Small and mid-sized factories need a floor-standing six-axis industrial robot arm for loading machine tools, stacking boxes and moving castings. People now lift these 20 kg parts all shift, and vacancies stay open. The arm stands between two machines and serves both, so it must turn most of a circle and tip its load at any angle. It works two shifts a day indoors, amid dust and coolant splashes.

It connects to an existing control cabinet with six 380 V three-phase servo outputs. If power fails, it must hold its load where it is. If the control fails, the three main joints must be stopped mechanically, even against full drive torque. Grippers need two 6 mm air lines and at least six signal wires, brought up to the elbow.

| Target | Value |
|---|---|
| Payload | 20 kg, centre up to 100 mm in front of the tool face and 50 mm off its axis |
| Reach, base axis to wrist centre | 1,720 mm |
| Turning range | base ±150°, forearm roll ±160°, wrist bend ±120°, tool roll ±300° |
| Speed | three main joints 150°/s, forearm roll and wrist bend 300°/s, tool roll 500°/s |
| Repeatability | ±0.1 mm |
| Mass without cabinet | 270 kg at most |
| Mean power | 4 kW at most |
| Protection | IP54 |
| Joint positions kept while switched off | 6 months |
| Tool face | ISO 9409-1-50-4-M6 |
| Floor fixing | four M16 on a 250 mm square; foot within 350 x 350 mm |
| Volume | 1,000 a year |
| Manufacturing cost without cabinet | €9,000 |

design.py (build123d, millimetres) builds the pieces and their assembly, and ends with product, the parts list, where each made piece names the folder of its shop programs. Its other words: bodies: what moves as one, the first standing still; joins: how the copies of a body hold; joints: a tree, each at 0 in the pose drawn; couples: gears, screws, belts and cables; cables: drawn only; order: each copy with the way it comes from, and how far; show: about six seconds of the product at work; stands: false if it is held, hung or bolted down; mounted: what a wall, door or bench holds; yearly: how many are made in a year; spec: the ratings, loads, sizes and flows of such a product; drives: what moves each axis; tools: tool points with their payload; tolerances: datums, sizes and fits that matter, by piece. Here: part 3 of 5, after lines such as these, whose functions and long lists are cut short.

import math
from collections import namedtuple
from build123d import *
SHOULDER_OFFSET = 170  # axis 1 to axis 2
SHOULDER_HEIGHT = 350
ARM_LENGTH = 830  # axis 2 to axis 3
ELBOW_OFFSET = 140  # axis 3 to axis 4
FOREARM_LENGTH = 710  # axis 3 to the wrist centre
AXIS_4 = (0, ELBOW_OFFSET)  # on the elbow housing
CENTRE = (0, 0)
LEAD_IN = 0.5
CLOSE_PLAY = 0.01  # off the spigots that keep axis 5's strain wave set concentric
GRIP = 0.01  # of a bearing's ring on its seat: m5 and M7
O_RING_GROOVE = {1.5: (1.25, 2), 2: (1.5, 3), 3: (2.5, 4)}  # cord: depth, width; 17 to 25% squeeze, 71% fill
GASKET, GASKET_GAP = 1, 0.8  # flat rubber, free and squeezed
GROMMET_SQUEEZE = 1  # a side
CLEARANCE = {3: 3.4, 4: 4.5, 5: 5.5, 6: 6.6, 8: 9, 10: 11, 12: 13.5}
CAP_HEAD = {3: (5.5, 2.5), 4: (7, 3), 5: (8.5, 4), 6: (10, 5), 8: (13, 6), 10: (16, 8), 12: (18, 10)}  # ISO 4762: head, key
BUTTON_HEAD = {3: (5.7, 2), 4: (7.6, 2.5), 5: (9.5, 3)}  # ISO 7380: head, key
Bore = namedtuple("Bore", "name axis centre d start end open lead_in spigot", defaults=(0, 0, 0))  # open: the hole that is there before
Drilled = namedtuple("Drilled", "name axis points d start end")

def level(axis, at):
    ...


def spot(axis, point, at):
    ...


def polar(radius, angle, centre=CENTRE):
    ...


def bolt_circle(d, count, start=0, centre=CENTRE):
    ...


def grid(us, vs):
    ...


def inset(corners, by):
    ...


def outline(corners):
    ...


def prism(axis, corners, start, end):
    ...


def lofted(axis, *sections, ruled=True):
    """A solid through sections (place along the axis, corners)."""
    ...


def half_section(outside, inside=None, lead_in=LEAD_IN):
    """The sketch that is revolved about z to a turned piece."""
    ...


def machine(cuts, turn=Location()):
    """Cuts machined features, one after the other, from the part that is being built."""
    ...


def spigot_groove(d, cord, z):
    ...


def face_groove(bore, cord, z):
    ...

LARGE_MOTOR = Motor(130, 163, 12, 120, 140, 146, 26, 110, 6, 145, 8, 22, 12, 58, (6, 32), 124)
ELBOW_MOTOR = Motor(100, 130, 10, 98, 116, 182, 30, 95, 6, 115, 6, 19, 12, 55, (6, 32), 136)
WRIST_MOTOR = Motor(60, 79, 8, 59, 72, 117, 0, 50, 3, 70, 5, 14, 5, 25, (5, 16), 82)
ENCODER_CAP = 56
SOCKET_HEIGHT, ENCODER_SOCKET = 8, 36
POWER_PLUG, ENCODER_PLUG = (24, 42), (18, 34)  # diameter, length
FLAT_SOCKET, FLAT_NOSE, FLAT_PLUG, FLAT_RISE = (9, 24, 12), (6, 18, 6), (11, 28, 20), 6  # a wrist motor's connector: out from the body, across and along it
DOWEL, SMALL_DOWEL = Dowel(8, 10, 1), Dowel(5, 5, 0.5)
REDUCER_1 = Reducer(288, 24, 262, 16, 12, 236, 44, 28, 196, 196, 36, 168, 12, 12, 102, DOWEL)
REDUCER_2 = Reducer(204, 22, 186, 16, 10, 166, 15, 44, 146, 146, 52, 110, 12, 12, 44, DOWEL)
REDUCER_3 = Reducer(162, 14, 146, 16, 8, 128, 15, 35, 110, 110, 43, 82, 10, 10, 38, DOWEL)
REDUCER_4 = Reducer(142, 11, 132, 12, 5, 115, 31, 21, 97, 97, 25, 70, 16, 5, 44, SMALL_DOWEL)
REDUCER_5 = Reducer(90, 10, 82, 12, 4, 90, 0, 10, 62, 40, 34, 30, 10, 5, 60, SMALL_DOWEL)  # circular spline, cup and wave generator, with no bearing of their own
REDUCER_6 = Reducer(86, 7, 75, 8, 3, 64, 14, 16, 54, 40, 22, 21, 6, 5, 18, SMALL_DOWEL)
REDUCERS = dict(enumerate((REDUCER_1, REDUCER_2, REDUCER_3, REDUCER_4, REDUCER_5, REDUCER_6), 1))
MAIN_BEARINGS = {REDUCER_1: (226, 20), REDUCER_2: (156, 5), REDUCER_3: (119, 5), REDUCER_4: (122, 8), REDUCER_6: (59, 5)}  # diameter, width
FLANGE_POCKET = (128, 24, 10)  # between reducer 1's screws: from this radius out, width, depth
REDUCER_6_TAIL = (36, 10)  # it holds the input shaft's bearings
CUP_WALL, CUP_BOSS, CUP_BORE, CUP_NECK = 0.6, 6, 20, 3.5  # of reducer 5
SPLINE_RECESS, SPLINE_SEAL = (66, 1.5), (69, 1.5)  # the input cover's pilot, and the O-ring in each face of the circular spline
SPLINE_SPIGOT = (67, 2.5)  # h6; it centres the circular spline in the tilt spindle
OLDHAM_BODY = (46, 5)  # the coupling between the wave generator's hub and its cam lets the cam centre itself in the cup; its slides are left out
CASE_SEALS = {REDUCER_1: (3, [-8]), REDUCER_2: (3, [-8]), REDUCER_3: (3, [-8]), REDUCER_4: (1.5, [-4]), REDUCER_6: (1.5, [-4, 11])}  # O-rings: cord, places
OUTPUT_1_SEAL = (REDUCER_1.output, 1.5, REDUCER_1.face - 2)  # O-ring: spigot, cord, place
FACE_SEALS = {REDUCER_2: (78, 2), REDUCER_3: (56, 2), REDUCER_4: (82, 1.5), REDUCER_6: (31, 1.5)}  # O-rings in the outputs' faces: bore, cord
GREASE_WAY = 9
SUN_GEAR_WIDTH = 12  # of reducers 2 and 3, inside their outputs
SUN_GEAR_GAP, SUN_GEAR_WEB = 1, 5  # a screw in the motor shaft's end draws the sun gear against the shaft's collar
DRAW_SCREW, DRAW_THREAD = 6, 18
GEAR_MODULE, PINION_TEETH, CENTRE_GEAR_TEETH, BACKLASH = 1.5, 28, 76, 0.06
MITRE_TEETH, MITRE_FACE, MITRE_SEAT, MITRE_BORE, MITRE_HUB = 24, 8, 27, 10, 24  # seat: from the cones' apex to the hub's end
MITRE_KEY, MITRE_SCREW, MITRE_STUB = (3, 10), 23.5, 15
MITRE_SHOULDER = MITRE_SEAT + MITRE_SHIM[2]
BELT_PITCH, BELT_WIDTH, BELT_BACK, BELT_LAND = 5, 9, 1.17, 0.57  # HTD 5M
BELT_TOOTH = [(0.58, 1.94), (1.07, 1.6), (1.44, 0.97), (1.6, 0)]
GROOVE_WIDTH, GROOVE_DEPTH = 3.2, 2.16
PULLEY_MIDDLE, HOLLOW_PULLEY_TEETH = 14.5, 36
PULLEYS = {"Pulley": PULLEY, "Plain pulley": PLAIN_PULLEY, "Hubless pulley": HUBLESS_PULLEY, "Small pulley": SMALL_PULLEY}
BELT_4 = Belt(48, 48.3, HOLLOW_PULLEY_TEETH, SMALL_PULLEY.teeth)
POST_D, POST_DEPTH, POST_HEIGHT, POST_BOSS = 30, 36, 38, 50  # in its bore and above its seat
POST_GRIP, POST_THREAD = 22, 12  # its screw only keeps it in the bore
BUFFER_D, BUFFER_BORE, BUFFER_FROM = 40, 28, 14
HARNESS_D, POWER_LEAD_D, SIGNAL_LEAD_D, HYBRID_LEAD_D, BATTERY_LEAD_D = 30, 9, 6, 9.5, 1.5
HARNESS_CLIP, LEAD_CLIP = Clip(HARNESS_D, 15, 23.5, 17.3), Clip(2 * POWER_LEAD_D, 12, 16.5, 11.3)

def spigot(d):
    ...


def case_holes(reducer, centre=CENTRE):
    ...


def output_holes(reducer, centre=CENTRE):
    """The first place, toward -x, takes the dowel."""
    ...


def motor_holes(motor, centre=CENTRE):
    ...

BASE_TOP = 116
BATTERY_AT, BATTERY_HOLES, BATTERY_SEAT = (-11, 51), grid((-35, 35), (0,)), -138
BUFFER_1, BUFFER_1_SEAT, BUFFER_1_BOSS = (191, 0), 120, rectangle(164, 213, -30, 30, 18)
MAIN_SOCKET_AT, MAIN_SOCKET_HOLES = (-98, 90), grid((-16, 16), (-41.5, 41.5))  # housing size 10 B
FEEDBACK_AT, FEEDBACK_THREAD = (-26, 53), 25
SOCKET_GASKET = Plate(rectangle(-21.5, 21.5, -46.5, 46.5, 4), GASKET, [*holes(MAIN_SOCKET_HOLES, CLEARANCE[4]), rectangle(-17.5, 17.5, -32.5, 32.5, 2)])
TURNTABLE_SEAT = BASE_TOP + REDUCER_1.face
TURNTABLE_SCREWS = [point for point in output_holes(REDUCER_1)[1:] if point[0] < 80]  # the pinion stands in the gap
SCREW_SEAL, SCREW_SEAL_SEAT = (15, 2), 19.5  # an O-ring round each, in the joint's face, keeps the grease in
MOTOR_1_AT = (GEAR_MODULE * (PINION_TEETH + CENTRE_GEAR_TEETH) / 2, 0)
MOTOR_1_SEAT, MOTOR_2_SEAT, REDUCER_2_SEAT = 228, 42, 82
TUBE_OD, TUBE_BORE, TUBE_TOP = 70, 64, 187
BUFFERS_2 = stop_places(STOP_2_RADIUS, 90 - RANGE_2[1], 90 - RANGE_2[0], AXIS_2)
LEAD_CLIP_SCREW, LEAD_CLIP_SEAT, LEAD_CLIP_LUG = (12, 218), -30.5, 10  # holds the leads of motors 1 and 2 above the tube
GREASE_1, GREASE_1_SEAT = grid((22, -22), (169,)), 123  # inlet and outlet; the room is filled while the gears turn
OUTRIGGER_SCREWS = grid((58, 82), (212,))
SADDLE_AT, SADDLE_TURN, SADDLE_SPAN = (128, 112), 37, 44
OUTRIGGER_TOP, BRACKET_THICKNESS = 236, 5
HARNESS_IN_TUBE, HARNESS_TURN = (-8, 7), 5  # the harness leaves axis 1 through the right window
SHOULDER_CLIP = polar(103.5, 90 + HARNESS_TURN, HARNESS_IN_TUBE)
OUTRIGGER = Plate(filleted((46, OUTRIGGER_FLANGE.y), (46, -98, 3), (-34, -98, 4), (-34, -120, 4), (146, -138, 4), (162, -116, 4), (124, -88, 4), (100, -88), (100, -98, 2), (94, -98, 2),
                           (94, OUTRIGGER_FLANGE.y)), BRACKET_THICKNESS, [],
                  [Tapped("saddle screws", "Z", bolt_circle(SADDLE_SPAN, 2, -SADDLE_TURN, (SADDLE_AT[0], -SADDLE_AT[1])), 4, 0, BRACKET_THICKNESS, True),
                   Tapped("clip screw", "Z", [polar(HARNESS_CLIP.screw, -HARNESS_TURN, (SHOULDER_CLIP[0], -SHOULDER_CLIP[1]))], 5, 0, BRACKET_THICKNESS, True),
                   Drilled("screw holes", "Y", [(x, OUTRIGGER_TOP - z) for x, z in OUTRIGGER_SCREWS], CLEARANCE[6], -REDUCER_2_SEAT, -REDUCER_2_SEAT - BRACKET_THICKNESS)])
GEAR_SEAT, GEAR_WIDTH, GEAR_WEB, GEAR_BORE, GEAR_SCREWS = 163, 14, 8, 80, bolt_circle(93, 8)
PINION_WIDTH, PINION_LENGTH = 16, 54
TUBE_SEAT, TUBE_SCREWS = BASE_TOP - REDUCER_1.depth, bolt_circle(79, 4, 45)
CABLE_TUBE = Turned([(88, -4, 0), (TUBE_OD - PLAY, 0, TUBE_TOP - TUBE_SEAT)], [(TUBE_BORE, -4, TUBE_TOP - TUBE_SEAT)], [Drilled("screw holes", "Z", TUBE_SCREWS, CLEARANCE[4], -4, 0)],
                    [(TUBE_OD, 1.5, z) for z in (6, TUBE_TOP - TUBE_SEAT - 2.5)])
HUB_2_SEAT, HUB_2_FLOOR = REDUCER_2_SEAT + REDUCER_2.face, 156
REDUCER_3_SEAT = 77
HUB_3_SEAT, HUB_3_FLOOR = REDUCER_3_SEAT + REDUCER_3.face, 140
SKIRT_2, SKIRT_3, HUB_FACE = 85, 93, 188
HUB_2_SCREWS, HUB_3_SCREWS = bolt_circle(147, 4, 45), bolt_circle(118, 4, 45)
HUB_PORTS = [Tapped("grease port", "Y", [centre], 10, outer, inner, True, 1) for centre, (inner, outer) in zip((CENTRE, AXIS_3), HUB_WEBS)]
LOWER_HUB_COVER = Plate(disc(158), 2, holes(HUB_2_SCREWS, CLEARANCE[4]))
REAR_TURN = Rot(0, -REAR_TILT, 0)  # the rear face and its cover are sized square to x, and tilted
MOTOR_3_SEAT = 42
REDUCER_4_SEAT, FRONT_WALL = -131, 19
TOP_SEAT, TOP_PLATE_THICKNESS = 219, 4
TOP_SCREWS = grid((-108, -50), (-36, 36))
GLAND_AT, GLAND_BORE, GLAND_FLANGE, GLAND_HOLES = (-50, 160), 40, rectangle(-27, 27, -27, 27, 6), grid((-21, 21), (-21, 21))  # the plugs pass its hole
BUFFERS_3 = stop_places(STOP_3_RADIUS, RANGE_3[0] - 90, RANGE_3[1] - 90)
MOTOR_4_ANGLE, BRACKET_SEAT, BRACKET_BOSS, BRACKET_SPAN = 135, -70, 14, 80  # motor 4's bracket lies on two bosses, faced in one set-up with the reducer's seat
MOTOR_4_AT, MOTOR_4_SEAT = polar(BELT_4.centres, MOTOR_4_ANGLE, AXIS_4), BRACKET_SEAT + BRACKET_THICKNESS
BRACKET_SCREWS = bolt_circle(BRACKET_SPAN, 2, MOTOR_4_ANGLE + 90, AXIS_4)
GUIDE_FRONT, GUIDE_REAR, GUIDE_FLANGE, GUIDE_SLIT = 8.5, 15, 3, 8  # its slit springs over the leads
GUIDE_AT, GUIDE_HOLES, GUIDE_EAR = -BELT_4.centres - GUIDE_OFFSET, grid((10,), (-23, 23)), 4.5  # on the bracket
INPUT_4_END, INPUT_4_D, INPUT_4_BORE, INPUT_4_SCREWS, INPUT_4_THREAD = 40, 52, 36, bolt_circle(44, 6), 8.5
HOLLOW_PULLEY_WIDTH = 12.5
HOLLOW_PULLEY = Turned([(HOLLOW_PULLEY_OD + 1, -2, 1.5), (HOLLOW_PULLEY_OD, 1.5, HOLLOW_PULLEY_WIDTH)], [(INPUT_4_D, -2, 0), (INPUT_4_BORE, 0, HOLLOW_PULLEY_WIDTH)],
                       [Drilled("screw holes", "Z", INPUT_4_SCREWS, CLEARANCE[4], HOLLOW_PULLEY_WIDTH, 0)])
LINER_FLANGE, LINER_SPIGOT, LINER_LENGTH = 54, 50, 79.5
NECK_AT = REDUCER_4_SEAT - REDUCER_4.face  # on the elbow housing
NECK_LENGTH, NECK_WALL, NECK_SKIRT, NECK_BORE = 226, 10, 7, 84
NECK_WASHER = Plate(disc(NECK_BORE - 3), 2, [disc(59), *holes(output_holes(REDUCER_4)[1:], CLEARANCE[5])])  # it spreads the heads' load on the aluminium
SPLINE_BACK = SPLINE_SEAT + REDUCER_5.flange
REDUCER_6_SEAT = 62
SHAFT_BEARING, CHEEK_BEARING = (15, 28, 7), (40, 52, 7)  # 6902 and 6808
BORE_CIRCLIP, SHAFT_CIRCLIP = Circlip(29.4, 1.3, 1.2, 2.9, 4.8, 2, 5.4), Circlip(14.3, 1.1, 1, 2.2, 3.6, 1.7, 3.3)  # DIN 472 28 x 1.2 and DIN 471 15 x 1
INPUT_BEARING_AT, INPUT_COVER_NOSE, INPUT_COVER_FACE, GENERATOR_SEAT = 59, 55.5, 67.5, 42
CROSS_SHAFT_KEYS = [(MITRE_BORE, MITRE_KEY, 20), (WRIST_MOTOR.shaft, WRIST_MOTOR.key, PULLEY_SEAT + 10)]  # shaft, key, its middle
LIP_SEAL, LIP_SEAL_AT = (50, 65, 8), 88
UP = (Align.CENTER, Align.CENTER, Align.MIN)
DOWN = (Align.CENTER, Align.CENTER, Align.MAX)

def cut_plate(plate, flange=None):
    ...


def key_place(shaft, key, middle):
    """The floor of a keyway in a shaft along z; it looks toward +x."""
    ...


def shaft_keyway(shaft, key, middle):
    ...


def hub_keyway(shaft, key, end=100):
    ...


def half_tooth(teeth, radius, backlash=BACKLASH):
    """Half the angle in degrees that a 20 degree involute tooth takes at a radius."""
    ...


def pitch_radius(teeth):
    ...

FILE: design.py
def belt_grooves(teeth, z):
    with BuildSketch(Plane.XY.offset(z)) as grooves:
        with PolarLocations(pitch_radius(teeth) - BELT_LAND, teeth, 180 / teeth):
            SlotOverall(2 * GROOVE_DEPTH, GROOVE_WIDTH)
    return grooves.sketch


def make_hollow_pulley():
    with BuildPart() as pulley:
        revolve(half_section(HOLLOW_PULLEY.outside, HOLLOW_PULLEY.inside), Axis.Z)
        machine(HOLLOW_PULLEY.cuts)
        extrude(belt_grooves(HOLLOW_PULLEY_TEETH, HOLLOW_PULLEY.outside[1][1]), amount=HOLLOW_PULLEY_WIDTH, mode=Mode.SUBTRACT)
    return pulley.part


# ---------------------------------------------------------------- bought units


def make_motor_housing(motor):
    """The flange's face lies on z = 0, the body above it; the sockets are on the +x side."""
    end_shield = motor.length - 14 * bool(motor.cap)
    with BuildPart() as housing:
        with BuildSketch():
            Rectangle(motor.frame, motor.frame)
            Circle(motor.corners / 2, mode=Mode.INTERSECT)
            with Locations(*motor_holes(motor)):
                Circle(CLEARANCE[motor.screw] / 2, mode=Mode.SUBTRACT)
        extrude(amount=motor.flange)
        with BuildSketch(Plane.XY.offset(motor.flange)):
            Rectangle(motor.body, motor.body)
            Circle(motor.body_corners / 2, mode=Mode.INTERSECT)
            with Locations(*motor_holes(motor)):
                Circle(CAP_HEAD[motor.screw][0] / 2 + motor.screw / 4, mode=Mode.SUBTRACT)
            with PolarLocations(motor.body / 2, 4):  # cooling grooves
                with Locations((0, -motor.body / 5), (0, motor.body / 5)):
                    Rectangle(motor.body / 24, motor.body / 16, mode=Mode.SUBTRACT)
        extrude(amount=end_shield - motor.flange)
        Cylinder(spigot(motor.pilot) / 2, motor.pilot_height, align=DOWN)
        chamfer(housing.edges().sort_by(Axis.Z)[0], LEAD_IN)
        if motor.cap:
            spigot_groove(motor.pilot, 2, -motor.pilot_height / 2)
            with Locations((0, 0, end_shield)):
                Cylinder(motor.body / 2 - 1, motor.length - end_shield, align=UP)
            fillet(housing.edges().sort_by(Axis.Z)[-1], 3)
            with BuildSketch(Plane.XY.offset(motor.length)):
                Circle(ENCODER_CAP / 2)
                Rectangle(ENCODER_SOCKET, 24, align=(Align.MIN, Align.CENTER))
            extrude(amount=motor.cap)
            chamfer(housing.faces().sort_by(Axis.Z)[-1].edges(), 2)
            with Locations((0, 0, motor.length)):
                with PolarLocations(motor.body / 2 - 10, 3, 60):
                    Hole(4.5, 5)
            for place, (d, _) in zip(socket_places(motor), (POWER_PLUG, ENCODER_PLUG)):
                with Locations(place):
                    Cylinder(d / 2 - 2, SOCKET_HEIGHT, align=UP)
        else:
            with Locations((motor.body / 2, 0, motor.socket)):
                Box(*FLAT_SOCKET, align=(Align.MIN, Align.CENTER, Align.MAX))
            add(flat_socket_place(motor) * socket_nose())
        for d, z0, z1 in rotor_steps(motor)[1:]:
            with Locations((0, 0, z0 - 0.5)):
                Cylinder(d / 2 + 0.4, z1 - z0 + 1, align=UP, mode=Mode.SUBTRACT)
        for _, d, width, z in motor_insides(motor).values():
            with Locations((0, 0, z)):
                Cylinder(d / 2, width, align=UP, mode=Mode.SUBTRACT)
    return housing.part


def motor_insides(motor):
    """Bore, diameter, length and place of the rings round the rotor."""
    _, _, core, journal, _, stub = rotor_steps(motor)
    return {"stator": (core[0] + 0.8, round(0.87 * motor.body), core[2] - core[1], core[1]),
            "brake": (journal[0] + 0.8, round(0.7 * motor.frame), journal[2] - journal[1] - 2.5, journal[1] + 2),
            "encoder": (stub[0] + 0.8, 35, 8, stub[2] - 9)}


def make_motor_part(motor, kind):
    return make_ring(*motor_insides(motor)[kind][:3])


def socket_places(motor, side=1):
    """The power socket and the encoder socket; x is the way in which their leads leave."""
    return [Plane((x, 0, z), x_dir=(0, side, 0), z_dir=(1, 0, 0)).location for x, z in ((motor.body / 2, motor.socket), (ENCODER_SOCKET, motor.length + motor.cap / 2))]


def flat_socket_place(motor):
    return Pos(motor.body / 2 + FLAT_RISE, 0, motor.socket)


def socket_nose():
    """One corner is cut off as a key, and the plug latches over a bead."""
    with BuildPart() as nose:
        Box(*FLAT_NOSE, align=UP)
        chamfer(nose.edges().filter_by(Axis.Z)[0], 2)
        with Locations((FLAT_NOSE[0] / 2 - 0.6, 0, FLAT_NOSE[2] / 2)):
            Cylinder(1, 6, rotation=(90, 0, 0))
    return nose.part


def make_flat_plug():
    with BuildPart() as plug:
        Box(*FLAT_PLUG, align=UP)
        fillet(plug.edges().group_by(Axis.Z)[-1].filter_by(Axis.Y), 4)
        add(socket_nose(), mode=Mode.SUBTRACT)
    return plug.part


def rotor_steps(motor):
    """Shaft end, front journal, magnet core, rear journal, brake disc, encoder stub."""
    journal, tenth = motor.shaft + 4, motor.length // 10
    return [(motor.shaft, -motor.shaft_length, -motor.collar), (journal, -motor.collar, tenth), (round(0.56 * motor.frame), tenth, 7 * tenth),
            (journal, 7 * tenth, 8 * tenth), (round(0.6 * motor.frame), 8 * tenth, 8 * tenth + 5), (10, 8 * tenth + 5, motor.length - 5)]


def key_middle(motor):
    return -(motor.collar + motor.shaft_length) / 2


def make_motor_rotor(motor):
    with BuildPart() as rotor:
        revolve(half_section(rotor_steps(motor)), Axis.Z)
        shaft_keyway(motor.shaft, motor.key, key_middle(motor))
        if motor is not WRIST_MOTOR:
            with Locations((0, 0, -motor.shaft_length)):
                Cylinder(DRAW_SCREW / 2, DRAW_THREAD, align=UP, mode=Mode.SUBTRACT)
    return rotor.part


def make_plug(size, rise):
    d, length = size
    with BuildPart() as plug:
        with Locations((0, 0, rise)):
            Box(d - 2, d - 2, d - 2)
        fillet(plug.edges(), d / 4)
        Cylinder(d / 2, max(rise - d, SOCKET_HEIGHT + 1), align=UP)
        Cylinder(d / 2 - 2.5, rise, align=UP)
        with Locations(Plane((0, 0, rise), z_dir=(1, 0, 0))):
            Cylinder(d / 2 - 3, length, align=UP)
            with Locations((0, 0, 0.65 * length)):
                Cylinder(d / 2, 0.4 * length)
        Cylinder(d / 2 - 2, SOCKET_HEIGHT, align=UP, mode=Mode.SUBTRACT)
    return plug.part


def output_start(reducer):
    """Where the output begins inside the case; reducer 1's runs right through."""
    return {REDUCER_1: -reducer.depth, REDUCER_2: 24, REDUCER_3: 22, REDUCER_4: 0.5}.get(reducer, 8)


def output_thread(reducer):
    return CUP_BOSS if reducer is REDUCER_5 else 2 * reducer.out_screw - 4 * (reducer.out_screw > 5)


def main_bearings(reducer):
    """Bore, diameter, width and places: two angular-contact bearings in a cycloidal reducer, one crossed roller bearing in a strain wave unit."""
    first = output_start(reducer) + 1
    d, width = MAIN_BEARINGS[reducer]
    return reducer.race + 0.8, d, width, [first, reducer.top - 1 - width] if reducer.out_screw > 5 else [first]


def make_main_bearing(reducer):
    return make_ring(*main_bearings(reducer)[:3])


def make_reducer_case(reducer):
    """The flange lies on z = 0; the output looks up."""
    with BuildPart() as case:
        steps = [(spigot(reducer.body), -reducer.depth, 0), (reducer.od, 0, reducer.flange), (spigot(reducer.body), reducer.flange, reducer.top)]
        if reducer is REDUCER_6:
            steps.insert(0, (REDUCER_6_TAIL[0], -reducer.depth - REDUCER_6_TAIL[1], -reducer.depth))
        revolve(half_section(steps), Axis.Z)
        if reducer is REDUCER_1:
            radius, width, depth = FLANGE_POCKET
            with BuildSketch(Plane.XY.offset(reducer.flange)):
                with PolarLocations(radius + width / 2, reducer.count):
                    RectangleRounded(width, width, 6)
            extrude(amount=-depth, mode=Mode.SUBTRACT)
        with Locations(*case_holes(reducer)):
            Hole(CLEARANCE[reducer.screw] / 2)
        with Locations((0, 0, output_start(reducer) - 0.3)):
            Cylinder(reducer.race / 2 + 0.4, 100, align=UP, mode=Mode.SUBTRACT)
        Hole(reducer.input / 2 + 0.4)
        _, d, width, places = main_bearings(reducer)
        with Locations(*[(0, 0, z) for z in places]):
            Cylinder(d / 2, width, align=UP, mode=Mode.SUBTRACT)
        cord, seals = CASE_SEALS[reducer]
        for z in seals:
            spigot_groove(reducer.body, cord, z)
    return case.part


def make_circular_spline():
    with BuildPart() as spline:
        bore, depth = SPLINE_RECESS
        end = REDUCER_5.flange + SPLINE_SPIGOT[1]
        revolve(half_section([(REDUCER_5.od, 0, REDUCER_5.flange), (SPLINE_SPIGOT[0] - CLOSE_PLAY, REDUCER_5.flange, end)], [(bore, 0, depth), (REDUCER_5.race + 0.8, depth, end)], 0.3), Axis.Z)
        with Locations(*case_holes(REDUCER_5)):
            Hole(CLEARANCE[REDUCER_5.screw] / 2)
        for z in (O_RING_GROOVE[SPLINE_SEAL[1]][0], REDUCER_5.flange):
            face_groove(*SPLINE_SEAL, z)
    return spline.part


def make_reducer_output(reducer):
    dowel, *places = output_holes(reducer)
    with BuildPart() as output:
        if reducer is REDUCER_5:
            rim, floor = SPLINE_RECESS[1] + 0.5, reducer.face - CUP_NECK
            revolve(half_section([(reducer.race, rim, floor)], [(reducer.race - 2 * CUP_WALL, rim, floor - CUP_WALL), (CUP_BORE, floor - CUP_WALL, floor)], 0.1), Axis.Z)
            with Locations((0, 0, reducer.face)):
                Cylinder((reducer.output - CLOSE_PLAY) / 2, CUP_BOSS, align=DOWN)
            Hole(CUP_BORE / 2)
        else:
            with Locations((0, 0, output_start(reducer))):
                Cylinder(spigot(reducer.race) / 2, reducer.top - output_start(reducer), align=UP)
                Cylinder(spigot(reducer.output) / 2, reducer.face - output_start(reducer), align=UP)
        chamfer(output.faces().sort_by(Axis.Z)[-1].outer_wire().edges(), LEAD_IN)
        with Locations((0, 0, reducer.face)):
            with Locations(dowel):
                Hole(reducer.dowel.d / 2, reducer.dowel.depth)
            if reducer is not REDUCER_1:
                with Locations(*places):
                    Hole(reducer.out_screw / 2, output_thread(reducer))
            if reducer is REDUCER_4:
                CounterBoreHole(reducer.input / 2 + 0.4, LINER_FLANGE / 2, 2)
            if reducer is REDUCER_1:
                CounterBoreHole(TUBE_OD / 2, reducer.input / 2 + 0.4, reducer.face + 0.3)
        if reducer in FACE_SEALS:
            face_groove(*FACE_SEALS[reducer], reducer.face)
        if reducer in (REDUCER_2, REDUCER_3):
            Hole(GREASE_WAY / 2)
            with Locations((0, 0, output_start(reducer))):
                Cylinder(reducer.input / 2 + 0.4, SUN_GEAR_WIDTH, align=UP, mode=Mode.SUBTRACT)
        if reducer is REDUCER_1:
            spigot_groove(*OUTPUT_1_SEAL)
            with Locations(Plane((0, 0, -reducer.depth), x_dir=(1, 0, 0), z_dir=(0, 0, -1))):
                with Locations(*TURNTABLE_SCREWS):
                    CounterBoreHole(CLEARANCE[12] / 2, 10, 10)
                with Locations(*TUBE_SCREWS):
                    Hole(2, 10)
    return output.part

def make_reducer_input(reducer):
    with BuildPart() as shaft:
        if reducer is REDUCER_1:
            seat = GEAR_SEAT - BASE_TOP
            revolve(half_section([(reducer.input, 0, seat), (GEAR_BORE, seat, seat + 6)], [(TUBE_OD + 3, 0, seat + 6)]), Axis.Z)
            with Locations(*[(*point, seat) for point in GEAR_SCREWS]):
                Hole(2, 10)
        elif reducer is REDUCER_4:
            collar, end = INPUT_4_THREAD - INPUT_4_END, reducer.top + 1
            revolve(half_section([(INPUT_4_D, -INPUT_4_END, collar), (reducer.input, collar, end)], [(INPUT_4_BORE, -INPUT_4_END, end)]), Axis.Z)
            with Locations(*[(*point, collar) for point in INPUT_4_SCREWS]):
                Cylinder(2, INPUT_4_THREAD, align=DOWN, mode=Mode.SUBTRACT)
        elif reducer is REDUCER_5:
            rim, nose, end = SPLINE_RECESS[1] + 0.5, SPLINE_BACK - INPUT_BEARING_AT, SPLINE_BACK - GENERATOR_SEAT
            floor, coupling = SPLINE_BACK - INPUT_COVER_NOSE + 1, reducer.flange + OLDHAM_BODY[1]
            revolve(half_section([(reducer.input, rim, reducer.flange), (OLDHAM_BODY[0], reducer.flange, coupling), (26, coupling, end)], [(38, rim, floor), (SHAFT_BEARING[0], floor, end)]), Axis.Z)
            with Locations((0, 0, nose)):
                Cylinder(9, coupling - nose, align=UP)
            Hole((SHAFT_BEARING[0] + 2 * GRIP) / 2)
            hub_keyway(SHAFT_BEARING[0], WRIST_MOTOR.key)
        else:
            seat = MITRE_SHOULDER - REDUCER_6_SEAT
            revolve(half_section([(MITRE_BORE, MITRE_SEAT - MITRE_STUB - REDUCER_6_SEAT, seat), (reducer.input, seat, 7.4)]), Axis.Z)
            shaft_keyway(*INPUT_6_KEY)
    return shaft.part


def draw_screw_seat(motor):
    return motor.shaft_length + SUN_GEAR_GAP + SUN_GEAR_WEB


def make_sun_gear(reducer, motor, wall):
    """The input of reducer 2 or 3, measured from the motor's flange; wall: from there to the reducer's flange."""
    end, floor, head = wall + output_start(reducer) + SUN_GEAR_WIDTH - 0.6, motor.shaft_length + SUN_GEAR_GAP, draw_screw_seat(motor)
    with BuildPart() as gear:
        revolve(half_section([(reducer.input, motor.collar, end)], [(motor.shaft, motor.collar, floor), (CLEARANCE[DRAW_SCREW], floor, head), (CAP_HEAD[DRAW_SCREW][0] + 1, head, end)]), Axis.Z)
        hub_keyway(motor.shaft, motor.key, floor)
    return gear.part


INPUT_6_KEY = (MITRE_BORE, MITRE_KEY, CROSS_SHAFT_KEYS[0][2] - REDUCER_6_SEAT)


def set_screw_hole(z):
    with Locations(Plane((0, 0, z), z_dir=(0, 1, 0))):
        Cylinder(2, 20, align=UP, mode=Mode.SUBTRACT)


def make_pulley(size):
    with BuildPart() as pulley:
        for d, z0, z1 in size.steps:
            with Locations((0, 0, z0)):
                Cylinder(d / 2 if d else pitch_radius(size.teeth) - BELT_LAND, z1 - z0, align=UP)
            if not d:
                extrude(belt_grooves(size.teeth, z0), amount=z1 - z0, mode=Mode.SUBTRACT)
        Hole(WRIST_MOTOR.shaft / 2)
        hub_keyway(WRIST_MOTOR.shaft, WRIST_MOTOR.key)
        set_screw_hole(size.screw)
    return pulley.part


def make_mitre_gear():
    """The cones' apex is the origin."""
    radius, slant = GEAR_MODULE * MITRE_TEETH / 2, math.sqrt(0.5)
    cone = radius / slant
    toe = 1 - MITRE_FACE / cone
    heel = {h: (radius + h * GEAR_MODULE * slant, radius - h * GEAR_MODULE * slant) for h in (-2.3, -1.6, -1.25, -0.6, 0, 0.6, 1, 1.2)}
    flanks = [[(*polar(heel[h][0], side * (180 / MITRE_TEETH - half_tooth(MITRE_TEETH / slant, cone + h * GEAR_MODULE, 2 * BACKLASH) / slant)), heel[h][1])
               for h in (-1.25, -0.6, 0, 0.6, 1.2)[::side]] for side in (1, -1)]
    gap = Solid.make_loft([Wire.make_polygon([Vector(point) * (z / point[2]) for flank in flanks for point in flank]) for z in (10, 21)], True)
    with BuildPart() as gear:
        with BuildSketch(Plane.XZ):
            Polygon((0, toe * heel[-1.6][1]), Vector(heel[-1.6]) * toe, Vector(heel[1]) * toe, heel[1], heel[-2.3], (MITRE_HUB / 2, heel[-2.3][1]), (MITRE_HUB / 2, MITRE_SEAT), (0, MITRE_SEAT), align=None)
        revolve(axis=Axis.Z)
        Cylinder(MITRE_BORE / 2, MITRE_SEAT, align=UP, mode=Mode.SUBTRACT)
        hub_keyway(MITRE_BORE, MITRE_KEY)
        set_screw_hole(MITRE_SCREW)
        with PolarLocations(0, MITRE_TEETH):
            add(gap, mode=Mode.SUBTRACT)
    return gear.part


def belt_shape(belt):
    """Radii of the driven and the motor pulley, the slant of the runs, and their length."""
    r1, r2 = pitch_radius(belt.driven), pitch_radius(belt.driving)
    slant = math.asin((r1 - r2) / belt.centres)
    return r1, r2, slant, belt.centres * math.cos(slant)


def make_belt(belt):
    """The driven pulley turns about the origin, the motor's on +x."""
    r1, r2, a, run = belt_shape(belt)
    wrap = r2 * (math.pi - 2 * a)

    def point(s, h):
        if s < run:
            return (r1 + h) * math.sin(a) + s * math.cos(a), (r1 + h) * math.cos(a) - s * math.sin(a)
        if s < run + wrap:
            return polar(r2 + h, 90 - math.degrees(a + (s - run) / r2), (belt.centres, 0))
        s -= run + wrap
        if s < run:
            return belt.centres + (r2 + h) * math.sin(a) - s * math.cos(a), -(r2 + h) * math.cos(a) - s * math.sin(a)
        return polar(r1 + h, math.degrees(a - (s - run) / r1) - 90)

    tooth = [(-u, depth) for u, depth in BELT_TOOTH[::-1]] + BELT_TOOTH
    inside = Wire.make_polygon([point((k + 0.5) * BELT_PITCH + u, -BELT_LAND - depth) for k in range(belt.teeth) for u, depth in tooth])
    with BuildPart() as loop:
        extrude(Pos(0, 0, -BELT_WIDTH / 2) * Face(outline([(0, 0, r1 + BELT_BACK), (belt.centres, 0, r2 + BELT_BACK)]), [inside]), amount=BELT_WIDTH, dir=(0, 0, 1), clean=False)
    return loop.part


def make_ring(bore, outside, width):
    with BuildPart() as ring:
        Cylinder(outside / 2, width, align=UP)
        Hole(bore / 2)
    return ring.part


def make_inner_ring(bearing):
    bore, outside, width = bearing
    return make_ring(bore, bore + (outside - bore) / 3, width)


def make_outer_ring(bearing):
    bore, outside, width = bearing
    return make_ring(bore + (outside - bore) / 3 + 0.1, outside, width)


def make_o_ring(bore, cord):
    with BuildPart() as ring:
        Torus((bore + cord) / 2, cord / 2)
    return ring.part


def make_lip_seal():
    r, outside, width = LIP_SEAL[0] / 2, LIP_SEAL[1] / 2, LIP_SEAL[2]
    with BuildPart() as seal:
        with BuildSketch(Plane.XZ):
            Polygon((outside, 0), (outside, width), (r + 1.5, width), (r, 2), (r + 1.5, 0.5), (r + 3, 0.5), (r + 3, width - 2), (outside - 2, width - 2), (outside - 2, 0), align=None)
        revolve(axis=Axis.Z)
    return seal.part


def make_bore_circlip():
    size, outer = BORE_CIRCLIP, BORE_CIRCLIP.groove / 2
    reach = outer - size.lug + size.hole
    turn = math.degrees(math.asin((size.gap / 2 + size.hole) / reach))
    with BuildPart() as ring:
        with BuildSketch() as flat:
            Circle(outer + size.width)
            with Locations((0, -0.2 * size.width)):
                Circle(outer - 0.8 * size.width, mode=Mode.SUBTRACT)
            with Locations(Rot(0, 0, turn) * Pos(-size.gap / 4, -outer)):
                Rectangle(2 * size.hole + size.gap / 2, 2 * size.lug)
            mirror(about=Plane.YZ)
            Circle(outer, mode=Mode.INTERSECT)
            Rectangle(size.gap, 2 * outer, align=(Align.CENTER, Align.MAX), mode=Mode.SUBTRACT)
            fillet(flat.vertices(), 0.2 * size.width)
            with Locations(*[polar(reach, side * turn - 90) for side in (-1, 1)]):
                Circle(size.hole / 2, mode=Mode.SUBTRACT)
        extrude(amount=size.thickness)
    return ring.part


def make_shaft_circlip():
    size, inner = SHAFT_CIRCLIP, SHAFT_CIRCLIP.groove / 2
    reach, across = inner + size.lug - size.hole, size.gap / 2 + size.hole
    with BuildPart() as ring:
        with BuildSketch() as flat:
            with Locations((0, 0.2 * size.width)):
                Circle(inner + 0.8 * size.width)
            with Locations(*grid((-across, across), (-0.6 * inner,))):
                Rectangle(2 * size.hole, inner + size.lug, align=(Align.CENTER, Align.MAX))
            Circle(inner + size.lug, mode=Mode.INTERSECT)
            Circle(inner, mode=Mode.SUBTRACT)
            Rectangle(size.gap, inner + 2 * size.lug, align=(Align.CENTER, Align.MAX), mode=Mode.SUBTRACT)
            fillet(flat.vertices(), 0.15 * size.width)
            with Locations(*grid((-across, across), (-math.sqrt(reach**2 - across**2),))):
                Circle(size.hole / 2, mode=Mode.SUBTRACT)
        extrude(amount=size.thickness)
    return ring.part


def make_key(key):
    with BuildPart() as part:
        with BuildSketch():
            SlotOverall(key[1], key[0])
        extrude(amount=key[0])
    return part.part


def make_dowel(size):
    with BuildPart() as dowel:
        Cylinder(size.d / 2, 2 * size.depth, align=UP)
        chamfer(dowel.edges().filter_by(GeomType.CIRCLE), size.d / 10)
    return dowel.part


def hexagon(across_flats, z):
    with BuildSketch(Plane.XY.offset(z)) as sketch:
        RegularPolygon(across_flats / 2, 6, major_radius=False)
    return sketch.sketch


def make_cap_screw(d, length):
    head, key = CAP_HEAD[d]
    with BuildPart() as screw:
        Cylinder(head / 2, d, align=UP)
        chamfer(screw.edges().sort_by(Axis.Z)[-1], d / 10)
        Cylinder(d / 2, length, align=DOWN)
        chamfer(screw.edges().sort_by(Axis.Z)[0], min(0.12 * d, 0.6))
        extrude(hexagon(key, d), amount=-0.55 * d, mode=Mode.SUBTRACT)
    return screw.part


def make_button_screw(d, length):
    head, key = BUTTON_HEAD[d]
    with BuildPart() as screw:
        with BuildSketch(Plane.XZ):
            with BuildLine():
                rest = Polyline((0.4 * d, 0.55 * d), (0, 0.55 * d), (0, -length), (d / 2, -length), (d / 2, 0), (head / 2, 0), (head / 2, 0.08 * d))
                SagittaArc(rest @ 0, rest @ 1, 0.06 * d)
            make_face()
        revolve(axis=Axis.Z)
        extrude(hexagon(key, 0.55 * d), amount=-0.35 * d, mode=Mode.SUBTRACT)
    return screw.part


def make_set_screw():
    with BuildPart() as screw:
        Cylinder(2, 6, align=DOWN)
        chamfer(screw.edges().sort_by(Axis.Z)[0], 0.6)
        extrude(hexagon(2, 0), amount=-2.5, mode=Mode.SUBTRACT)
    return screw.part


SEALING_RING = (10.2, 13.9, 1)  # DIN 7603 A 10 x 14
WASHER = (6.4, 12, 1.6)  # ISO 7089 M6


def make_grease_plug():
    with BuildPart() as plug:
        Cylinder(5, 8, align=DOWN)
        Cylinder(7, 3, align=UP)
        chamfer(plug.edges().sort_by(Axis.Z)[-1], LEAD_IN)
        extrude(hexagon(5, 3), amount=-5, mode=Mode.SUBTRACT)
    return plug.part


def make_outlet_plug():
    with BuildPart() as plug:
        Cylinder(5, 8, align=DOWN)
        chamfer(plug.edges().sort_by(Axis.Z)[0], LEAD_IN)
        extrude(hexagon(5, 0), amount=-4, mode=Mode.SUBTRACT)
    return plug.part


def make_buffer():
    with BuildPart() as buffer:
        revolve(half_section([(BUFFER_D, BUFFER_FROM, POST_HEIGHT)], [(BUFFER_BORE, BUFFER_FROM, POST_HEIGHT)]), Axis.Z)
    return buffer.part


def make_clip(size):
    with BuildPart() as clip:
        with BuildSketch(Plane.XZ):
            Rectangle(size.screw + 6, 2, align=Align.MIN)
            with Locations((0, size.height)):
                Circle(size.height)
                Circle(size.d / 2, mode=Mode.SUBTRACT)
        extrude(amount=size.width / 2, both=True)
        with Locations((size.screw, 0)):
            Hole(CLEARANCE[5] / 2)
    return clip.part


def make_grommet(axis, opening, cable_holes, start, end, lip=0, squeeze=GROMMET_SQUEEZE):
    with BuildPart() as grommet:
        add(lofted(axis, (start, inset(opening, LEAD_IN)), *[(at, inset(opening, -squeeze)) for at in (start + 3, end)]))
        if lip:
            add(prism(axis, inset(opening, -2 * lip), end, end + lip))
        machine([Drilled("cable hole", axis, [point], d, start, end + lip) for d, *point in cable_holes])
    return grommet.part


RING_TERMINAL_HOLE = 5.3  # hole in the ring
RING_TERMINAL_B = 9.5  # ring's outer diameter
RING_TERMINAL_T = 0.8  # ring thickness
RING_TERMINAL_F = 7.3  # from the stud's axis to the sleeve
RING_TERMINAL_H = 10.5  # sleeve length
RING_TERMINAL_BARREL = 4.0  # barrel's outer diameter; its bore is BARREL - 2 T
RING_TERMINAL_BARRELL = 4.8  # barrel length
RING_TERMINAL_SLEEVE = 4.9  # sleeve diameter before crimping


def make_ring_terminal_terminal():
    with BuildPart() as terminal:
        with BuildSketch():
            Circle(RING_TERMINAL_B / 2)
            with Locations((RING_TERMINAL_F / 2 - 0.1, 0)):
                Rectangle(RING_TERMINAL_F - 0.2, 0.85 * RING_TERMINAL_BARREL)  # the neck, which runs into the barrel
            Circle(RING_TERMINAL_HOLE / 2, mode=Mode.SUBTRACT)
        extrude(amount=RING_TERMINAL_T)
        with BuildSketch(Plane.YZ.offset(RING_TERMINAL_F - 0.8)):
            with Locations((0, RING_TERMINAL_BARREL / 2)):
                Circle(RING_TERMINAL_BARREL / 2)
                Circle(RING_TERMINAL_BARREL / 2 - RING_TERMINAL_T, mode=Mode.SUBTRACT)
        extrude(amount=RING_TERMINAL_BARRELL)
    return terminal.part


def make_ring_terminal_sleeve():
    with BuildPart() as sleeve:
        with BuildSketch(Plane.YZ.offset(RING_TERMINAL_F)):
            with Locations((0, RING_TERMINAL_BARREL / 2)):
                Circle(RING_TERMINAL_SLEEVE / 2)
                Circle(RING_TERMINAL_BARREL / 2 + 0.03, mode=Mode.SUBTRACT)
        extrude(amount=RING_TERMINAL_H)
        fillet(sleeve.edges().filter_by(GeomType.CIRCLE).group_by(Axis.X)[-1].sort_by(SortBy.RADIUS)[-1], 0.2)
    return sleeve.part


def make_saddle():
    with BuildPart() as saddle:
        with BuildSketch(Plane.XZ):
            Rectangle(SADDLE_SPAN + 10, 1.5, align=(Align.CENTER, Align.MIN))
            SlotOverall(48, 28, rotation=90)
            SlotOverall(45, 25, rotation=90, mode=Mode.SUBTRACT)
            split(bisect_by=Plane.ZX)
        extrude(amount=6, both=True)
        with GridLocations(SADDLE_SPAN, 0, 2, 1):
            Hole(CLEARANCE[4] / 2)
    return saddle.part


INSERT_BACK, MODULE_PITCH = (32, 44, 16), 14.6  # the three contact modules, behind the insert's frame
INSERT_SEAT, INSERT_SCREWS = 12, grid((-13.5, 13.5), (-28.5, 28.5))


def make_main_socket():
    with BuildPart() as socket:
        with BuildSketch():
            RectangleRounded(43, 93, 4)
            with Locations(*MAIN_SOCKET_HOLES):
                Circle(CLEARANCE[4] / 2, mode=Mode.SUBTRACT)
        extrude(amount=4)
        with BuildSketch():
            RectangleRounded(43, 73, 5)
        extrude(amount=28)
        with BuildSketch(Plane.YZ):  # the two locking levers
            for side in (-1, 1):
                with Locations((side * 28, 23)):
                    SlotOverall(32, 9, rotation=90 - side * 20)
        extrude(amount=24, both=True)
        with Locations((0, 0, 28)):
            Box(43, 90, 20, align=UP, mode=Mode.SUBTRACT)
        with Locations((0, 0, INSERT_SEAT)):
            Box(36, 66, 16, align=UP, mode=Mode.SUBTRACT)
            Box(INSERT_BACK[0] + 2, INSERT_BACK[1] + 2, INSERT_SEAT, align=DOWN, mode=Mode.SUBTRACT)
            with Locations(*INSERT_SCREWS):
                Hole(1.5, 8)
    return socket.part


def make_socket_gasket():
    return cut_plate(SOCKET_GASKET)


def make_socket_insert():
    """Pins, so that the cabinet's cable ends in touch-safe sockets. Each module has three of 40 A for a large motor and four of 10 A for a wrist motor."""
    with BuildPart() as insert:
        Box(36, 66, 20, align=UP)
        Box(*INSERT_BACK, align=DOWN)
        with BuildSketch(Plane.XY.offset(20)):
            with GridLocations(0, MODULE_PITCH, 1, 3):
                Rectangle(INSERT_BACK[0], MODULE_PITCH - 2)
                with GridLocations(11.5, 0, 3, 1):
                    Circle(2, mode=Mode.SUBTRACT)
                with GridLocations(11.5, 8, 2, 2):
                    Circle(0.8, mode=Mode.SUBTRACT)
        extrude(amount=-10, mode=Mode.SUBTRACT)
        with Locations(*[(*point, 2) for point in INSERT_SCREWS]):
            Box(9, 9, 18, align=UP, mode=Mode.SUBTRACT)
            Hole(CLEARANCE[3] / 2)
    return insert.part


def make_port(bore, height, through):
    """A round socket or a bulkhead air fitting, with an M12 x 1 thread toward -z."""
    with BuildPart() as port:
        extrude(hexagon(14, 0), amount=4)
        Cylinder(6.5, height, align=UP)
        Cylinder(6, PORT_INSIDE, align=DOWN)
        with Locations((0, 0, height)):
            Hole(bore / 2, None if through else 7)
    return port.part


PORT_INSIDE, FEEDBACK_NUT = 10, (30, 3.5)  # across flats, height
GLAND_INSIDE, GLAND_OUTSIDE, GLAND_THICKNESS = 8, 32, 4
GLAND_SEAL, GLAND_SEAL_LENGTH = 34, 14  # the gland clamps the sleeve's end, and behind it an insert seals each lead


def make_feedback_socket():
    with BuildPart() as socket:
        extrude(hexagon(FEEDBACK_NUT[0], 0), amount=3)
        Cylinder(13, 14, align=UP)
        Cylinder(FEEDBACK_THREAD / 2, PORT_INSIDE, align=DOWN)
        with BuildSketch(Plane.XY.offset(14)):
            Circle(11)
            for radius, count in ((8.5, 13), (5.2, 8), (2, 3)):
                with PolarLocations(radius, count):
                    Circle(0.5, mode=Mode.SUBTRACT)
        extrude(amount=-8, mode=Mode.SUBTRACT)
    return socket.part


def make_feedback_nut():
    with BuildPart() as nut:
        extrude(hexagon(FEEDBACK_NUT[0], 0), amount=-FEEDBACK_NUT[1])
        Hole(FEEDBACK_THREAD / 2)
    return nut.part


def make_gland():
    with BuildPart() as gland:
        add(prism("Z", GLAND_FLANGE, 0, GLAND_THICKNESS))
        revolve(half_section([(GLAND_BORE - 0.5, -GLAND_INSIDE, 10), (44, 10, 22), (38, 22, GLAND_OUTSIDE)]), Axis.Z)
        Hole(HARNESS_D / 2)
        machine([Bore("insert's seat", "Z", CENTRE, GLAND_SEAL, -GLAND_INSIDE, GLAND_SEAL_LENGTH - GLAND_INSIDE, lead_in=1)])
        with Locations(*GLAND_HOLES):
            Hole(CLEARANCE[4] / 2)
    return gland.part


CELL, CELL_HEIGHT = (14.5, 50.5), 11  # IEC R6


def make_battery():
    with BuildPart() as battery:
        with Locations((0, 0, CELL_HEIGHT)):
            Cylinder(CELL[0] / 2, CELL[1], rotation=(0, 90, 0))
    return battery.part


def make_battery_clip():
    with BuildPart() as clip:
        with BuildSketch():
            RectangleRounded(78, 18, 3)
            with Locations(*BATTERY_HOLES):
                Circle(CLEARANCE[3] / 2, mode=Mode.SUBTRACT)
        extrude(amount=2)
        Box(20, CELL[0] + 2, CELL_HEIGHT + 2.5, align=UP)
        with GridLocations(CELL[1] + 2, 0, 2, 1):
            Box(2, 10, 8, align=UP)
        with Locations((0, 0, CELL_HEIGHT)):
            Cylinder(CELL[0] / 2, CELL[1], rotation=(0, 90, 0), mode=Mode.SUBTRACT)
    return clip.part


# ---------------------------------------------------------------- where each copy sits, and the order of assembly

ON_FLOOR = Location()
ON_ARM = Pos(-SHOULDER_OFFSET, 0, SHOULDER_HEIGHT)
ON_ELBOW = ON_ARM * Pos(0, 0, ARM_LENGTH)
ON_NECK = ON_ELBOW * Pos(NECK_AT, 0, ELBOW_OFFSET)
ON_WRIST = ON_ELBOW * Pos(-FOREARM_LENGTH, 0, ELBOW_OFFSET)
ON_REAR = ON_ELBOW * REAR_TURN
PLACES, BODIES, JOINS = {}, {"base": []}, []


def seat(frame, axis, point, at, way=1, turn=0):
    """A place whose z looks along an axis (way 1) or against it (-1)."""
    return frame * Plane(spot(axis, point, at), x_dir=level(axis, 0).x_dir, z_dir=spot(axis, CENTRE, way)).location * Rot(0, 0, turn)


def fit(piece, body, *places):
    """Gives a piece more copies, and returns their names."""
    first = len(PLACES.setdefault(piece, []))
    PLACES[piece] += places
    names = [f"{piece}-{first + k + 1}" for k in range(len(places))]
    BODIES.setdefault(body, []).extend(names)
    return names


def put(names, place=None, travel=0):
    """A step of assembly: the copies come down along the place's z, or up if the travel is negative."""
    if not travel:
        return {"put": names}
    return {"put": names, "from": [round(v * math.copysign(1, travel), 6) for v in Plane(place).z_dir], "travel": abs(travel)}


def mount(piece, body, place, travel=40):
    return put(fit(piece, body, place), place, travel)


def bench(name, steps, place, travel):
    """A group that is built aside and then goes in as one."""
    return [{"group": name, "steps": steps}, put(["@" + name], place, travel)]


def screws(d, length, body, frame, axis, points, at, way=1, kind="Cap screw"):
    places = [seat(frame, axis, point, at, way) for point in points]
    return put(fit(f"{kind} M{d}x{length}", body, *places), places[0], length + 2)


def keyed(key, body, place):
    """A key (shaft, size, middle) in the shaft at a place."""
    size = key[1]
    return mount(f"Key {size[0]}x{size[1]}", body, place * key_place(*key).location, 10)


def hub(piece, body, place, travel, bore, screw_height):
    """A pulley or mitre gear with its set screw."""
    return [mount(piece, body, place, travel), mount("Set screw M4x6", body, seat(place, "Y", (0, screw_height), bore / 2 + 6), 10)]


def pulley_on(piece, body, place):
    return hub(piece, body, place, 30, WRIST_MOTOR.shaft, PULLEYS[piece].screw)


def mitre_gear(body, place):
    return [mount("Mitre shim", body, place * Pos(0, 0, MITRE_SEAT), -20), keyed(CROSS_SHAFT_KEYS[0], body, place), *hub("Mitre gear", body, place, -20, MITRE_BORE, MITRE_SCREW)]


def dowel(size, body, place, copy):
    """It is m6 in H7, tapped into a copy and shut in by the link"""
    step = mount("Dowel" if size is DOWEL else "Small dowel", body, place * Pos(0, 0, -size.depth))
    JOINS.append([step["put"][0], copy, "press"])
    return step


def o_ring(name, body, *places):
    """It is stretched over its spigot."""
    return {"put": fit(name, body, *places), "in_place": "opened"}


def circlip(name, body, place, copy):
    """Pliers spring it into its groove in a copy."""
    step = {"put": fit(name, body, place), "in_place": "opened"}
    JOINS.append([step["put"][0], copy, "snap"])
    return step


def sealed(name, piece, ring, body, place):
    """A turned piece with its O-rings."""
    return [put(fit(name, body, place)), o_ring(ring, body, *[place * Pos(0, 0, z) for *_, z in piece.grooves])]


def belt_on(n, body, place):
    return {"put": fit(f"Belt {n}", body, place), "in_place": "wound"}  # an endless belt, looped round the motor's pulley and slid over the other


def grease_plug(body, place):
    return [mount("Sealing ring", body, place, 12), mount("Grease plug", body, place * Pos(0, 0, SEALING_RING[2]), 12)]


def sun_gear(n, motor, place):
    """It comes loose with the reducer, and goes in on its motor."""
    return [mount(f"Reducer {n} input", f"rotor {n}", place, 50), screws(DRAW_SCREW, 20, f"rotor {n}", place, "Z", [CENTRE], draw_screw_seat(motor))]


def reducer_unit(n, place, fixed, moving, input_body=None, turn=0):
    reducer = REDUCERS[n]
    parts = fit(f"Reducer {n} case", fixed, place) + fit(f"Reducer {n} output", moving, place)
    if input_body:
        parts += fit(f"Reducer {n} input", input_body, place * Rot(0, 0, turn))
    pin = dowel(reducer.dowel, moving, place * Pos(*output_holes(reducer)[0], reducer.face), parts[1])
    if reducer is REDUCER_5:
        sunk = O_RING_GROOVE[SPLINE_SEAL[1]][0] / 2
        return [put(parts), pin, *[mount("Reducer 5 O-ring", fixed, place * Pos(0, 0, z), travel) for z, travel in ((sunk, -10), (reducer.flange - sunk, 40))]]
    parts += fit(f"Reducer {n} main bearing", fixed, *[place * Pos(0, 0, z) for z in main_bearings(reducer)[3]])
    if reducer in FACE_SEALS:
        output_seal = mount(f"Output {n} O-ring", moving, place * Pos(0, 0, reducer.face - O_RING_GROOVE[FACE_SEALS[reducer][1]][0] / 2), 10)
    else:
        output_seal = o_ring(f"Output {n} O-ring", moving, place * Pos(0, 0, OUTPUT_1_SEAL[2]))
    return [put(parts), o_ring(f"Reducer {n} O-ring", fixed, *[place * Pos(0, 0, z) for z in CASE_SEALS[reducer][1]]), output_seal, pin]


def motor_unit(name, motor, place, body, rotor, turn=0):
    shaft = place * Rot(0, 0, turn)
    insides = [fit(f"{name} {kind}", body, place * Pos(0, 0, z))[0] for kind, (*_, z) in motor_insides(motor).items()]
    steps = [put(fit(name, body, place) + fit(name + " rotor", rotor, shaft) + insides), keyed((motor.shaft, motor.key, key_middle(motor)), rotor, shaft)]
    return steps + [o_ring(name + " O-ring", body, place * Pos(0, 0, -motor.pilot_height / 2))] if motor.cap else steps


def motor_fastening(motor, length, place, body, plugs, side=1):
    return [screws(motor.screw, length, body, place, "Z", motor_holes(motor), motor.flange),
            *[mount(f"{plugs} {kind} plug", body, place * socket, 9) for kind, socket in zip(("power", "encoder"), socket_places(motor, side))]]


def belt_motor(place, body, rotor, plate, plate_place, pulley, turn=0):
    """A wrist motor with its plate and pulley."""
    return [*motor_unit("Wrist motor", WRIST_MOTOR, place, body, rotor, turn), put(fit(plate, body, plate_place), place, -40),
            screws(5, 14, body, place, "Z", motor_holes(WRIST_MOTOR), WRIST_MOTOR.flange),
            *pulley_on(pulley, rotor, place * Rot(0, 0, turn) * Pos(0, 0, -WRIST_MOTOR.collar) * Rot(180, 0, 0))]


def bearing(name, place, outer, inner, travel):
    """outer, inner: each ring's body, and the copy that it is pressed to, if any."""
    rings = fit(name + " outer ring", outer[0], place) + fit(name + " inner ring", inner[0], place)
    JOINS.extend([ring, copy, "press"] for ring, (_, copy) in zip(rings, (outer, inner)) if copy)
    return put(rings, place, travel)


def axis_1():
    reducer, motor = Pos(0, 0, BASE_TOP), Pos(*MOTOR_1_AT, MOTOR_1_SEAT)
    mesh = 180 / CENTRE_GEAR_TEETH
    gear = Pos(0, 0, GEAR_SEAT) * Rot(0, 0, mesh)
    pinion = motor * Pos(0, 0, -LARGE_MOTOR.collar - PINION_LENGTH)
    clip = seat(ON_FLOOR, "Y", LEAD_CLIP_SCREW, LEAD_CLIP_SEAT) * Pos(-LEAD_CLIP.screw, 0)
    return [
        {"group": "cable tube", "steps": sealed("Cable tube", CABLE_TUBE, "Tube O-ring", "shoulder", Pos(0, 0, TUBE_SEAT))},
        {"group": "reducer 1", "steps": [
            *reducer_unit(1, reducer, "base", "shoulder", "centre gear", mesh),
            mount("Centre gear", "centre gear", gear), screws(4, 16, "centre gear", gear, "Z", GEAR_SCREWS, GEAR_WEB),
            put(["@cable tube"], reducer, -130), screws(4, 12, "shoulder", ON_FLOOR, "Z", TUBE_SCREWS, TUBE_SEAT - 4, -1), mount("Tube liner", "shoulder", ON_FLOOR, 130)]},
        {"group": "base", "steps": [
            put(fit("Base", "base", ON_FLOOR)), put(["@reducer 1"], reducer, 60), screws(12, 45, "base", reducer, "Z", case_holes(REDUCER_1), REDUCER_1.flange),
            *buffers("base", ON_FLOOR, "Z", [BUFFER_1], BUFFER_1_SEAT)]},
        {"group": "turntable", "steps": [  # built upside down on a turn-over stand, so that seals, base and screws all go in from above
            put(fit("Shoulder", "shoulder", ON_FLOOR)),
            put(fit("Screw O-ring", "shoulder", *[Pos(*point, TURNTABLE_SEAT + O_RING_GROOVE[SCREW_SEAL[1]][0] / 2) for point in TURNTABLE_SCREWS]), reducer, -20),
            put(["@base"], reducer, -60), screws(12, 90, "shoulder", ON_FLOOR, "Z", TURNTABLE_SCREWS, TUBE_SEAT + 10, -1)]},
        put(["@turntable"]),
        mount("Lead clip", "shoulder", clip, 20), screws(5, 12, "shoulder", clip, "Z", [(LEAD_CLIP.screw, 0)], 2),
        *grease_plug("shoulder", seat(ON_FLOOR, "Y", GREASE_1[0], GREASE_1_SEAT)), mount("Outlet plug", "shoulder", seat(ON_FLOOR, "Y", GREASE_1[1], GREASE_1_SEAT), 12),
        *bench("motor 1", [
            *motor_unit("Shoulder motor", LARGE_MOTOR, motor, "shoulder", "rotor 1"),
            mount("Pinion", "rotor 1", pinion, -60), mount("Pinion washer", "rotor 1", pinion * Pos(0, 0, -3), -10),
            screws(DRAW_SCREW, 25, "rotor 1", pinion, "Z", [CENTRE], -3, -1)], motor, 90),
        *motor_fastening(LARGE_MOTOR, 25, motor, "shoulder", "Low", -1),
    ]


def buffers(body, frame, axis, points, at):
    places = [seat(frame, axis, point, at) for point in points]
    posts, sleeves = fit("Stop post", body, *places), fit("Stop buffer", body, *places)
    JOINS.extend([sleeve, post, "glue"] for sleeve, post in zip(sleeves, posts))
    return [put(posts, places[0], 40), screws(8, 70, body, frame, axis, points, at + POST_GRIP), put(sleeves, places[0], 30)]


def axis_2():
    reducer, motor = seat(ON_ARM, "Y", CENTRE, REDUCER_2_SEAT), seat(ON_ARM, "Y", CENTRE, MOTOR_2_SEAT, -1, -90)
    saddle, clip = seat(ON_FLOOR, "Z", SADDLE_AT, OUTRIGGER_TOP, 1, SADDLE_TURN), seat(ON_FLOOR, "Z", SHOULDER_CLIP, OUTRIGGER_TOP, 1, HARNESS_TURN)
    return [
        *bench("reducer 2", reducer_unit(2, reducer, "shoulder", "upper arm"), reducer, 30),
        screws(10, 40, "shoulder", reducer, "Z", case_holes(REDUCER_2), REDUCER_2.flange),
        *buffers("shoulder", ON_FLOOR, "Y", BUFFERS_2, REDUCER_2_SEAT),
        *bench("motor 2", [*motor_unit("Shoulder motor", LARGE_MOTOR, motor, "shoulder", "rotor 2", 90), *sun_gear(2, LARGE_MOTOR, seat(ON_ARM, "Y", CENTRE, MOTOR_2_SEAT))], motor, 190),
        *motor_fastening(LARGE_MOTOR, 25, motor, "shoulder", "Low"),
        put(fit("Cable outrigger", "shoulder", seat(ON_FLOOR, "Z", CENTRE, OUTRIGGER_TOP, -1)), reducer, 60),
        screws(6, 16, "shoulder", ON_FLOOR, "Y", OUTRIGGER_SCREWS, REDUCER_2_SEAT + OUTRIGGER.thickness),
        mount("Saddle clamp", "shoulder", saddle), screws(4, 6, "shoulder", saddle, "Z", bolt_circle(SADDLE_SPAN, 2), 1.5),
        mount("Harness clip", "shoulder", clip, 20), screws(5, 8, "shoulder", clip, "Z", [(HARNESS_CLIP.screw, 0)], 2),
        put(fit("Upper arm", "upper arm", ON_ARM), reducer, 70),
        screws(12, 40, "upper arm", ON_ARM, "Y", output_holes(REDUCER_2)[1:], HUB_2_FLOOR),
        *hub_cover("Lower hub cover", ON_ARM, HUB_2_SCREWS, HUB_PORTS[0]),
    ]


def hub_cover(name, frame, points, port):
    outside = HUB_FACE + LOWER_HUB_COVER.thickness
    return [mount("Outlet plug", "upper arm", seat(frame, "Y", CENTRE, port.start), 70),
            mount(name, "upper arm", seat(frame, "Y", CENTRE, HUB_FACE)), screws(4, 10, "upper arm", frame, "Y", points, outside, 1, "Button screw")]


def axis_3():
    reducer, motor = seat(ON_ELBOW, "Y", CENTRE, REDUCER_3_SEAT), seat(ON_ELBOW, "Y", CENTRE, MOTOR_3_SEAT, -1, -90)
    return [
        {"group": "reducer 3", "steps": reducer_unit(3, reducer, "elbow", "upper arm")},
        *bench("elbow", [
            put(fit("Elbow housing", "elbow", ON_ELBOW)), put(["@reducer 3"], reducer, 30),
            screws(8, 30, "elbow", reducer, "Z", case_holes(REDUCER_3), REDUCER_3.flange),
            *buffers("elbow", ON_ELBOW, "Y", BUFFERS_3, REDUCER_3_SEAT)], reducer, -60),
        screws(10, 35, "upper arm", ON_ELBOW, "Y", output_holes(REDUCER_3)[1:], HUB_3_FLOOR),
        *hub_cover("Upper hub cover", ON_ELBOW, HUB_3_SCREWS, HUB_PORTS[1]),
        *bench("motor 3", [*motor_unit("Elbow motor", ELBOW_MOTOR, motor, "elbow", "rotor 3", 90), *sun_gear(3, ELBOW_MOTOR, seat(ON_ELBOW, "Y", CENTRE, MOTOR_3_SEAT))], motor, 200),
        *motor_fastening(ELBOW_MOTOR, 20, motor, "elbow", "High"),
    ]


def belt_4_phases():
    """How far the hollow pulley and the motor's pulley are turned from the line of centres, so that their grooves take the belt's teeth."""
    _, r2, slant, run = belt_shape(BELT_4)
    return 90 - math.degrees(slant), 90 - math.degrees(slant - run / r2)

def axis_4():
    """Motor 4 comes in from the rear with its belt, which slides onto the hollow pulley; the top plate goes on once the belt is tensioned."""
    hollow_turn, motor_turn = (MOTOR_4_ANGLE + phase for phase in belt_4_phases())
    reducer, motor = seat(ON_ELBOW, "X", AXIS_4, REDUCER_4_SEAT, -1), seat(ON_ELBOW, "X", MOTOR_4_AT, MOTOR_4_SEAT)
    pulley = seat(ON_ELBOW, "X", AXIS_4, REDUCER_4_SEAT + INPUT_4_END, 1, hollow_turn)
    bracket = seat(ON_ELBOW, "X", MOTOR_4_AT, BRACKET_SEAT, 1, MOTOR_4_ANGLE)
    guide = bracket * Pos(GUIDE_AT, 0, BRACKET_THICKNESS)
    return [
        *bench("reducer 4", [
            *reducer_unit(4, reducer, "elbow", "forearm", "input 4", -hollow_turn), mount("Hollow pulley", "input 4", pulley),
            screws(4, 20, "input 4", pulley, "Z", INPUT_4_SCREWS, HOLLOW_PULLEY_WIDTH, 1, "Button screw")], reducer, 80),
        screws(5, 25, "elbow", reducer, "Z", case_holes(REDUCER_4), REDUCER_4.flange),
        {"group": "motor 4", "steps": [*belt_motor(motor, "elbow", "rotor 4", "Motor bracket", bracket, "Small pulley", motor_turn),
                                       belt_on(4, "elbow", seat(ON_ELBOW, "X", AXIS_4, MOTOR_4_SEAT - WRIST_MOTOR.collar - PULLEY_MIDDLE, 1, MOTOR_4_ANGLE))]},
        {"put": ["@motor 4"], "path": [[13, 0, 0], [1.5, 2, -2], [0, 8.5, -8.5], [280, 0, 0]]},
        put(fit("Washer M6", "elbow", *[seat(ON_ELBOW, "X", point, MOTOR_4_SEAT) for point in BRACKET_SCREWS]), motor, 20),
        screws(6, 20, "elbow", ON_ELBOW, "X", BRACKET_SCREWS, MOTOR_4_SEAT + WASHER[2]),
        {"put": fit("Lead guide", "elbow", guide), "path": [[60, 0, 0], [0, 4, 0], [200, 0, 0]]}, screws(3, 8, "elbow", guide, "Z", GUIDE_HOLES, GUIDE_FLANGE),
        mount("Top gasket", "elbow", ON_ELBOW * Pos(0, 0, TOP_SEAT - GASKET_GAP)), mount("Top plate", "elbow", ON_ELBOW * Pos(0, 0, TOP_SEAT)),
        screws(4, 10, "elbow", ON_ELBOW, "Z", TOP_SCREWS, TOP_SEAT + TOP_PLATE_THICKNESS, 1, "Button screw"),
        mount("Cable liner", "forearm", seat(ON_NECK, "X", CENTRE, 0, -1), 90),
        put(fit("Neck", "forearm", ON_NECK), reducer, 30), mount("Neck washer", "forearm", seat(ON_NECK, "X", CENTRE, -NECK_WALL, -1), NECK_LENGTH),
        screws(5, 20, "forearm", ON_NECK, "X", output_holes(REDUCER_4)[1:], -NECK_WALL - NECK_WASHER.thickness, -1),
    ]
